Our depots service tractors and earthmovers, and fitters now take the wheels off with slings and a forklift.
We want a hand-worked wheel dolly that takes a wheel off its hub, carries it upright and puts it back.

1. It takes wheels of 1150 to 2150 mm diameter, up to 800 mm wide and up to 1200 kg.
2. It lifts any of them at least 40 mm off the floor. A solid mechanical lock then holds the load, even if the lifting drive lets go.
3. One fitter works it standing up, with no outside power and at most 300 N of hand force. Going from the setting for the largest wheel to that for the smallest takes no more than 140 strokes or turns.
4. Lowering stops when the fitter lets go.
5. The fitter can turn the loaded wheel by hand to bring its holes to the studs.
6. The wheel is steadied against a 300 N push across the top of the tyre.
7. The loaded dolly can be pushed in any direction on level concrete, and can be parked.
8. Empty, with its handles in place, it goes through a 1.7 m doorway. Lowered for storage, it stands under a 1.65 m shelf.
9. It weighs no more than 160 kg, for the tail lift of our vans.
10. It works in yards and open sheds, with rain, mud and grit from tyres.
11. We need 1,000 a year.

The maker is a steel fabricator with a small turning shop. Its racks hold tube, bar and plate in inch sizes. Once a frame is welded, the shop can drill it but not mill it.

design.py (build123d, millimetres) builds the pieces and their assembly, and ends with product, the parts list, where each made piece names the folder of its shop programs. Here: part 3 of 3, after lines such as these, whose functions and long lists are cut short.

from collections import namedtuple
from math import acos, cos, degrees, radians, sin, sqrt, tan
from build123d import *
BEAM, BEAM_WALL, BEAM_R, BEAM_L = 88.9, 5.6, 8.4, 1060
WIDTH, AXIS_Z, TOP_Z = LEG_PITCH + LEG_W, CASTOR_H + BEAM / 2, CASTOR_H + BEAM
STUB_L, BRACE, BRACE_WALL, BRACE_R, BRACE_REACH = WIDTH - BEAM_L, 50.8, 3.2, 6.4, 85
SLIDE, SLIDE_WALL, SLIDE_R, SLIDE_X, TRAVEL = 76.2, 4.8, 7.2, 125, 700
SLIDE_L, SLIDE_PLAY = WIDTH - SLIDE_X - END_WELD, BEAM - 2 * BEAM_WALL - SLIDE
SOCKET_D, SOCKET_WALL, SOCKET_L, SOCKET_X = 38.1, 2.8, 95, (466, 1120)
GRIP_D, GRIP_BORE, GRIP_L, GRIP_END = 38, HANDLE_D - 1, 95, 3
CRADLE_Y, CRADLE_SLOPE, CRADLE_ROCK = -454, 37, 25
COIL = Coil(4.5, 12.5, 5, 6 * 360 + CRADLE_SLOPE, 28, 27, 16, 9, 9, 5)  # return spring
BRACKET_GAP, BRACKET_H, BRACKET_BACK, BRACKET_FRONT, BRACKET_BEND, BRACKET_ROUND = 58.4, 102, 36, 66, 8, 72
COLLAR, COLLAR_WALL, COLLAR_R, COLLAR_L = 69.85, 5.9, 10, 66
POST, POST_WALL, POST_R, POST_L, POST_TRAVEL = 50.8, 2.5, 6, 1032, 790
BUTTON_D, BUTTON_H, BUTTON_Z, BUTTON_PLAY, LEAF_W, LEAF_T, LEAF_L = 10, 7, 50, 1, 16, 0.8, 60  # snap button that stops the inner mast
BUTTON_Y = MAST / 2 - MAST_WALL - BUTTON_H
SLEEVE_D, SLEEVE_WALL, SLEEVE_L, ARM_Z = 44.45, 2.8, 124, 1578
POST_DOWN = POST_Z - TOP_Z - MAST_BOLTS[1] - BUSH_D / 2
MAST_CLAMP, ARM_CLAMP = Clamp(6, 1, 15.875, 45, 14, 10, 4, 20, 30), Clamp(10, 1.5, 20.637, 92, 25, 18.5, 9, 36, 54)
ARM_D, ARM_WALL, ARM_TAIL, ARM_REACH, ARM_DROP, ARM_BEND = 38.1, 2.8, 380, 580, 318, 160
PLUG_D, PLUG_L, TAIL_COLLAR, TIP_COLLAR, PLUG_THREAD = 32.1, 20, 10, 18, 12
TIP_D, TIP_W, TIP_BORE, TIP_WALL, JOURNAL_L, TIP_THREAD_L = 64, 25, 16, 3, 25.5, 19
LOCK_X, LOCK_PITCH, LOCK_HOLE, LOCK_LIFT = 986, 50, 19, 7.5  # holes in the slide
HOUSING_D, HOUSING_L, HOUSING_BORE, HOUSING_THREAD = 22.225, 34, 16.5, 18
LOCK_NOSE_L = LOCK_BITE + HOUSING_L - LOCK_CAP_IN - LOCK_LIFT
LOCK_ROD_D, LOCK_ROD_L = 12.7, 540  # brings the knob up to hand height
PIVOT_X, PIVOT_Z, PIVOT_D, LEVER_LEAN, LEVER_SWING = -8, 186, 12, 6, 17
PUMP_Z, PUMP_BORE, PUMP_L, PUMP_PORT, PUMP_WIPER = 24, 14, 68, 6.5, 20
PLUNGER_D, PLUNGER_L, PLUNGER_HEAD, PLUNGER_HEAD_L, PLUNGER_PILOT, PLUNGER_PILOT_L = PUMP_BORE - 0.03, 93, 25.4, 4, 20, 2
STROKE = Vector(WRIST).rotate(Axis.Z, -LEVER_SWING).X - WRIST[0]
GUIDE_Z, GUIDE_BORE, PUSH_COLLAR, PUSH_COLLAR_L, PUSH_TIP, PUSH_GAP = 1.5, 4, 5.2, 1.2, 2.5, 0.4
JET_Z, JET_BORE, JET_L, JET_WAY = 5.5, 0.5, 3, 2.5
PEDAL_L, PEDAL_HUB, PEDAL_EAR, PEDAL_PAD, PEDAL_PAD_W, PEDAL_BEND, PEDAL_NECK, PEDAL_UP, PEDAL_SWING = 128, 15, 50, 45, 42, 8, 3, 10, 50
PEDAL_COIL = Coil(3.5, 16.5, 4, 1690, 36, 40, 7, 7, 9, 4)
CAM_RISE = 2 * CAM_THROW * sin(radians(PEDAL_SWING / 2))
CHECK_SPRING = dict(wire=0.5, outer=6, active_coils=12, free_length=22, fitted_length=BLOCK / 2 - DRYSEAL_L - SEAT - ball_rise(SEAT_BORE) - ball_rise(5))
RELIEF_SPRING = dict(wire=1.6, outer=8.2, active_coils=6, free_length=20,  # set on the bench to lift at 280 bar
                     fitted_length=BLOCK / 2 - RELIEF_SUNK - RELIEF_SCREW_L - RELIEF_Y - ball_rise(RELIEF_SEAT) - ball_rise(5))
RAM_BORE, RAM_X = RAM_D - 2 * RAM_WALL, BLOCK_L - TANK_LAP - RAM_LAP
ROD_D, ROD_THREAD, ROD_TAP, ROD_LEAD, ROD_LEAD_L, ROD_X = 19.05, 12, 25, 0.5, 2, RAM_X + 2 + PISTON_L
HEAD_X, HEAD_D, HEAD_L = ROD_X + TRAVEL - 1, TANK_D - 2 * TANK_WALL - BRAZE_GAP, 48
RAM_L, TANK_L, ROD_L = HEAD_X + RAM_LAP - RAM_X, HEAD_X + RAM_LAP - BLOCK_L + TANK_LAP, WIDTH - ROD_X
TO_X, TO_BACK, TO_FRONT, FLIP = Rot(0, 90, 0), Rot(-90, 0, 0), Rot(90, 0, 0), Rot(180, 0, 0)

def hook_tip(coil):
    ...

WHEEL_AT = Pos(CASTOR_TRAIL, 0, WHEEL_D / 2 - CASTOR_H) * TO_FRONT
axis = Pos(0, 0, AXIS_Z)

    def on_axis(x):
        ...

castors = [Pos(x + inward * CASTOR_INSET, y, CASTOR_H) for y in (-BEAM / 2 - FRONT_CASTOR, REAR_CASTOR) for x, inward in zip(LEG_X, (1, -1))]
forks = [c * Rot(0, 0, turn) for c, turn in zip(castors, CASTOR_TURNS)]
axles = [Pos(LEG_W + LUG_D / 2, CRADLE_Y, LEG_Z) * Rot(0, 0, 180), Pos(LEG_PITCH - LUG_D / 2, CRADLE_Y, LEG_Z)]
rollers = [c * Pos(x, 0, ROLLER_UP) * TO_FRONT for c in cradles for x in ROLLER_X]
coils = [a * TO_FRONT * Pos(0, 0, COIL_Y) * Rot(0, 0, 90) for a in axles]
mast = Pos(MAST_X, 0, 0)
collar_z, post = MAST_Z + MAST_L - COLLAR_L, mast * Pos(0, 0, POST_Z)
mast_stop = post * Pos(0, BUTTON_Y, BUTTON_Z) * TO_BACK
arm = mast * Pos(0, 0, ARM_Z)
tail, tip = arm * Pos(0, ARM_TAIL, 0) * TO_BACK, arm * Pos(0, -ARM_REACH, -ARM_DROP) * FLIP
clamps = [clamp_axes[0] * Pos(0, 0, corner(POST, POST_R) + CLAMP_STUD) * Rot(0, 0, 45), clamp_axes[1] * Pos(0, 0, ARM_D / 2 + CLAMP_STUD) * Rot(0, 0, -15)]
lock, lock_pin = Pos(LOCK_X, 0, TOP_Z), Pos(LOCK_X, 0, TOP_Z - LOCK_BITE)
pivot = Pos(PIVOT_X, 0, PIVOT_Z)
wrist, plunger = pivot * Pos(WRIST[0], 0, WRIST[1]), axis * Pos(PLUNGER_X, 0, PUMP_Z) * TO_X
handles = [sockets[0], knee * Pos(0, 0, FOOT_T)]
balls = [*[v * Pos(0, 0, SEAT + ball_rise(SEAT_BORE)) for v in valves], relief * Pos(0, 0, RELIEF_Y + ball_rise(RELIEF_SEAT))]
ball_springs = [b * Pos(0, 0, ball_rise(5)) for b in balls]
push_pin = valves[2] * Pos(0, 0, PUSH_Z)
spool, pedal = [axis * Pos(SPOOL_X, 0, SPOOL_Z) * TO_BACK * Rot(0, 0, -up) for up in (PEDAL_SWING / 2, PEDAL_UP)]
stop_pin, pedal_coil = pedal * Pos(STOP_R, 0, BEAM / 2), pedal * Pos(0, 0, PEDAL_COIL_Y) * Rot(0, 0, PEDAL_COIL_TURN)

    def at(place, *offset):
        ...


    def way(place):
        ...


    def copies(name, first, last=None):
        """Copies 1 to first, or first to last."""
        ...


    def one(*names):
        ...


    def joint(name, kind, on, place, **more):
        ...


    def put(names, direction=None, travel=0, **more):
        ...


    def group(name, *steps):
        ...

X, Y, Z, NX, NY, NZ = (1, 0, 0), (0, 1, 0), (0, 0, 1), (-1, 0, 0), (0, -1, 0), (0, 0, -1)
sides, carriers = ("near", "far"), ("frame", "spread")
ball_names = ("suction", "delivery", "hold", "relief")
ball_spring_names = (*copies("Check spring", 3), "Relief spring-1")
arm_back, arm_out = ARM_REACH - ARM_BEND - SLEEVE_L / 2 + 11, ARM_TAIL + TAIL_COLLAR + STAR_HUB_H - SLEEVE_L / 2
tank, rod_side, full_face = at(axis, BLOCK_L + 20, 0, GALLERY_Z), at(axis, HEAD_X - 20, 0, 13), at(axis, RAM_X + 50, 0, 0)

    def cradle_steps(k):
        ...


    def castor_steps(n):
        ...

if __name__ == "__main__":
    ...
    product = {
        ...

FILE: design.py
        "joints": [
            joint("lock", "turn-slide", "frame", lock, range={"slide": [0, LOCK_LIFT]}, after={"lock.slide": LOCK_LIFT}),
            # Oil couples it to the plunger, 5.6 mm a stroke closing and 13 mm spreading, and holds it on the balls; the lock pin is the safety
            joint("spread", "slide", "frame", on_axis(BEAM_L), range=[0, TRAVEL], after={"lock.slide": LOCK_LIFT}, holds_by=["Lock pin-1", "Slide-1"]),
            joint("lever", "hinge", "frame", pivot * TO_BACK, range=[0, LEVER_SWING], holds_by="hand"),
            joint("lever roller", "hinge", "lever", wrist * TO_BACK),
            joint("plunger", "slide", "frame", plunger, range=[0, STROKE]),
            joint("valve", "hinge", "frame", spool, range=[0, PEDAL_SWING]),
            joint("push pin", "slide", "frame", push_pin, range=[0, CAM_RISE], holds_by="load"),
            # The balls have no stops: each range is the lift that the oil or the push pin gives
            *[joint(name, "slide", "frame", p, range=[0, lift], holds_by="load") for name, p, lift in zip(ball_names, balls, (2, 2, CAM_RISE - PUSH_GAP, 0.6))],
            *[joint(name, "slide", on, p, range=[0, SOCKET_L + 5], comes_out=True) for name, on, p in zip(("steering handle", "pump handle"), ("frame", "lever"), handles)],
            *[joint(f"{side} cradle", "hinge", on, a * TO_FRONT, range=[0, CRADLE_ROCK], holds_by="load") for side, on, a in zip(sides, carriers, axles)],
            *[joint(f"roller {n + 1}", "hinge", f"{sides[n // 4]} cradle", p) for n, p in enumerate(rollers)],
            *[joint(f"swivel {n + 1}", "hinge", carriers[n % 2], p) for n, p in enumerate(castors)],
            *[joint(f"wheel {n + 1}", "hinge", f"swivel {n + 1}", p * WHEEL_AT) for n, p in enumerate(forks)],
            joint("mast clamp", "screw", "frame", clamps[0], range=[0, 22 * 360], pitch=MAST_CLAMP.pitch, comes_out=True),
            # At full height the snap button latches in the outer mast; only while a thumb presses it does the inner mast go down, or come out
            joint("mast", "slide", "frame", mast * Pos(0, 0, collar_z), range=[-POST_DOWN, POST_TRAVEL - POST_DOWN],
                  after={"mast clamp": 180}, holds_by=["Mast clamp stud-1", "Inner mast-1"], comes_out=True),
            joint("mast stop", "slide", "mast", mast_stop, range=[0, POST / 2 - POST_WALL - BUTTON_Y], after={"mast clamp": 180, "mast": POST_TRAVEL - POST_DOWN}),
            joint("arm clamp", "screw", "mast", clamps[1], range=[0, 14 * 360], pitch=ARM_CLAMP.pitch, comes_out=True),
            joint("arm", "turn-slide", "mast", arm * TO_FRONT, range={"slide": [-arm_back, arm_out]}, after={"arm clamp": 180}, holds_by=["Arm clamp stud-1", "Arm-1"]),
            joint("tip roller", "hinge", "arm", tip * Pos(0, 0, TIP_COLLAR + JOURNAL_L / 2)),
        ],
        "followers": [{"joint": name, "between": [a, b], "toward": toward} for name, a, b, toward in (
            ("plunger", "Plunger-1", "Lever roller-1", -1), ("push pin", "Push pin-1", "Spool-1", -1), ("hold", "Ball-3", "Push pin-1", -1))],
        "stops": [{"joint": name, "at": value, "between": [a, b]} for name, value, a, b in (
            ("spread", 0, "Stub-1", "Beam-1"), ("spread", TRAVEL, "Piston-1", "Gland-1"),
            ("lever", 0, "Lever cheek-1", "Beam-1"), ("lever", LEVER_SWING, "Lever cheek-1", "Pump plate-1"),
            ("valve", 0, "Pedal-1", "Stop pin-1"), ("valve", PEDAL_SWING, "Pedal-1", "Stop pin-1"),
            ("lock.slide", 0, "Cross pin-1", "Lock cap-1"), ("lock.slide", LOCK_LIFT, "Lock pin-1", "Lock cap-1"),
            ("mast", -POST_DOWN, "Inner mast-1", "Mast bush-2"),
            ("arm.slide", arm_out, "Star knob-1", "Sleeve-1"), ("arm.slide", -arm_back, "Arm-1", "Sleeve-1"),
            *[(f"{side} cradle", angle, f"Cradle plate-{2 * k + 1}", f"Leg-{k + 1}") for k, side in enumerate(sides) for angle in (0, CRADLE_ROCK)])],
        "springs": [
            {"copy": "Lock spring-1", "from": ["lock", at(lock_pin, 0, 0, LOCK_NOSE_L)], "to": ["frame", at(lock, 0, 0, HOUSING_L)]},
            {"copy": "Snap spring-1", "from": ["mast", at(post, 0, POST_WALL - POST / 2, BUTTON_Z)], "to": ["mast stop", at(mast_stop, 0, 0, -LEAF_T)]},
            {"copy": "Plunger spring-1", "from": ["plunger", at(plunger, 0, 0, PLUNGER_HEAD_L)], "to": ["frame", at(axis, 0, 0, PUMP_Z)]},
            *[{"copy": copy, "from": [name, at(p)], "to": ["frame", at(p, 0, 0, size["fitted_length"])]}
              for copy, name, p, size in zip(ball_spring_names, ball_names, ball_springs, (*[CHECK_SPRING] * 3, RELIEF_SPRING))],
            *[{"copy": copy, "from": [fixed, at(p, coil.r, -coil.foot, 0)], "to": [moving, at(p, *hook_tip(coil))]} for copy, fixed, moving, p, coil in (
                ("Pedal spring-1", "frame", "valve", pedal_coil, PEDAL_COIL), *[(f"Cradle spring-{k + 1}", carriers[k], f"{sides[k]} cradle", p, COIL) for k, p in enumerate(coils)])],
        ],
        "order": [
            put("Beam-1"), put("Leg-1", NY, 20), put("Brace-1", (1, -1, 0), 20), put("Castor plate-1", Y, 20), put("Pump plate-1", NX, 20), put(copies("Lever lug", 2), NZ, 20),
            put(copies("Axle lug", 2), X, 20), put("Crush sleeve-1", Z, 70), put(one("Socket", "Mast bracket", "Lock housing"), Z, 20), put(one("Pedal boss", "Stop pin"), Y, 20),
            group("ram", put("Pump block-1"), put(one("Ram tube", "Feed pipe"), X, 30), put("Ram head-1", X, 20), put("Tank tube-1", X, TANK_L + 60),
                  group("spool", put("Spool-1"), put("Spool seal-1", Y, 20)), put("@spool", Y, 70), put("Push pin-1", Z, 50),
                  *[put(name, way(p), 40) for n, p in enumerate(balls) for name in (f"Ball-{n + 1}", ball_spring_names[n], [*copies("Pressure plug", 3), "Relief screw-1"][n])],
                  group("piston", put("Piston-1"), put("Piston seal-1", X, 40), put("Back-up ring-2", NX, 25), put("Back-up ring-1", X, 40), put("Guide ring-1", NX, 15),
                        put("Rod-1", X, 30)), put("@piston", X, RAM_L + 60),
                  group("gland", put("Gland-1"), put("Gland back-up ring-1", NX, 35), put("Gland seal-1", NX, 35), put("Rod seal-1", X, 20), put("Rod back-up ring-1", X, 20),
                        put("Rod wiper-1", X, 10)), put("@gland", X, WIDTH - HEAD_X),
                  put("Plunger wiper-1", NX, 10), group("plunger", put("Plunger-1"), put("Plunger spring-1", X, PLUNGER_L), put("Plunger back-up ring-1", X, 15), put("Plunger seal-1", X, 15)),
                  put("@plunger", NX, 50)),
            # The ram is filled, set and tested as a closed unit, and goes in whole
            put("@ram", X, BEAM_L + 60), put(copies("Block screw", 4), NX, 30), put("Filler ring-1", Z, 20), put("Filler plug-1", Z, 30),
            group("moving leg", put("Stub-1"), put("Slide-1", NX, STUB_L + 10), put("Leg-2", NY, 20), put("Brace-2", (-1, -1, 0), 20), put("Castor plate-2", Y, 20), put("Rod plate-1", X, 20),
                  put(copies("Axle lug", 3, 4), NX, 20), put("Socket-2", Z, 20), put("Crush sleeve-2", Z, 70)),
            put("@moving leg", X, SLIDE_L + 20), put("Rod washer-1", X, 25), put("Rod bolt-1", X, 35), put("Grease nipple-1", Y, 10),
            group("lever", put("Lever socket-1"), put("Socket foot-1", NZ, 20), put("Lever cheek-1", NY, 20), put("Lever cheek-2", Y, 20),
                  put("Lever roller-1", NX, 40), put("Wrist pin-1", NY, 70), put("Clip-2", NX, 25)),
            put("@lever", (-1, 0, -0.2), 80), put("Pivot pin-1", NY, 90), put("Clip-1", NX, 25),
            put("Lock pin-1", Z, 50), put("Lock spring-1", Z, 60), put("Lock cap-1", Z, 50), put("Cross pin-1", X, 25),
            *[step for n in range(4) for step in castor_steps(n)], put(copies("Leg cap", 2), NY, 30),
            put("Pedal spring-1", Y, 40), group("pedal", put("Pedal-1"), put("Pedal shaft-1", NY, 20)), put("@pedal", Y, 60), put("Pedal washer-1", Y, 15), put("Pedal clip-1", Z, 25),
            *cradle_steps(0), *cradle_steps(1),
            group("outer mast", put("Outer mast-1"), put(copies("Mast bush", 2), NY, 70), put("Collar-1", Z, COLLAR_L + 10), put(one("Mast boss", "Grab loop"), way(clamps[0]), 20),
                  put("Lock guide-1", X, 20)),
            put("@outer mast", Z, BRACKET_H + 10), put(copies("Mast bolt", 2), NY, 100), put(copies("Mast nut", 2), Y, 30),
            put("Lock rod-1", Z, LOCK_ROD_L + 20), put("Lock knob-1", Z, 20),
            group("inner mast", put("Inner mast-1"), put("Mast cap-1", Z, 10), put("Sleeve-1", Z, 10), put("Arm boss-1", X, 10),
                  put(one("Snap spring", "Snap button"), path=[[0, -3.2, 0], [0, 0, -BUTTON_Z - LEAF_L - 10]])), put("@inner mast", Z, POST_L),
            group("arm", put("Arm-1"), put("Tail plug-1", Y, 30), put("Tip stud-1", NZ, 30), put("Tip roller-1", NZ, 55), put("Tip washer-1", NZ, 25), put("Tip nut-1", NZ, 25)),
            put("@arm", NY, ARM_TAIL + SLEEVE_L), put("Star knob-1", Y, 35),
            *[put(one(f"{kind} clamp stud", f"{kind} clamp lever"), way(p), 30) for kind, p in zip(("Mast", "Arm"), clamps)],
            *[step for i, p in enumerate(handles, 1) for step in (put(f"Handle-{i}", way(p), SOCKET_L + 10), put(f"Grip-{i}", way(p), GRIP_L + 10))],
        ],
        "show": [
            {"move": {"lock.slide": LOCK_LIFT, "valve": PEDAL_SWING, "mast clamp": 180, "arm clamp": 180}, "seconds": 0.4},
            *[{"move": {"lever": swing, "spread": width, "mast": width / 2}, "seconds": 0.35} for width in (200, 400, 600) for swing in (LEVER_SWING, 0)],
            {"move": {"valve": 0, "arm.slide": 200, "near cradle": 15, "far cradle": 15}, "seconds": 0.5},
            *[{"move": {"lever": swing, "spread": width, "mast": width / 2, **{f"roller {n}": width - 600 for n in range(1, 9)}}, "seconds": 0.35} for width in (400, 200, 0) for swing in (LEVER_SWING, 0)],
            {"move": {"arm.slide": 0, "near cradle": 0, "far cradle": 0}, "seconds": 0.5},
            {"move": {"lock.slide": 0, "mast clamp": 0, "arm clamp": 0}, "seconds": 0.4},
        ],
        "carries": [{"on": ["Roller-3", "Roller-4", "Roller-7", "Roller-8"], "newtons": 11800}],
        "spec": {
            "grams": 144000,
            "work": [{"drive": "lever", "by": "arm", "out": "plunger", "travel": 24, "newtons": round(10200 * PUMP_BORE**2 / (RAM_BORE**2 - ROD_D**2))}],  # at 10.2 kN of closing force
            "loads": [{"in": "Ram tube-1", "bar": 280}, {"in": "Feed pipe-1", "bar": 280}, {"joint": "lever", "newtons": 400}, {"joint": "valve", "newtons": 700}],
            "flows": [{"of": "hydraulic oil", "bar": bar, "in": a, "out": b, "open": opened, "shut": shut, "bore": bore} for bar, a, b, opened, shut, bore in (
                (280, tank, rod_side, {"suction": 2, "delivery": 2}, {"suction": 0, "delivery": 0}, 3),
                (2, full_face, tank, {"valve": 0, "spread": 100}, {"valve": PEDAL_SWING, "spread": 100}, 2.5),
                (280, rod_side, full_face, {"valve": PEDAL_SWING, "spread": 100}, {"valve": 0, "spread": 100}, JET_BORE))],
        },
    }
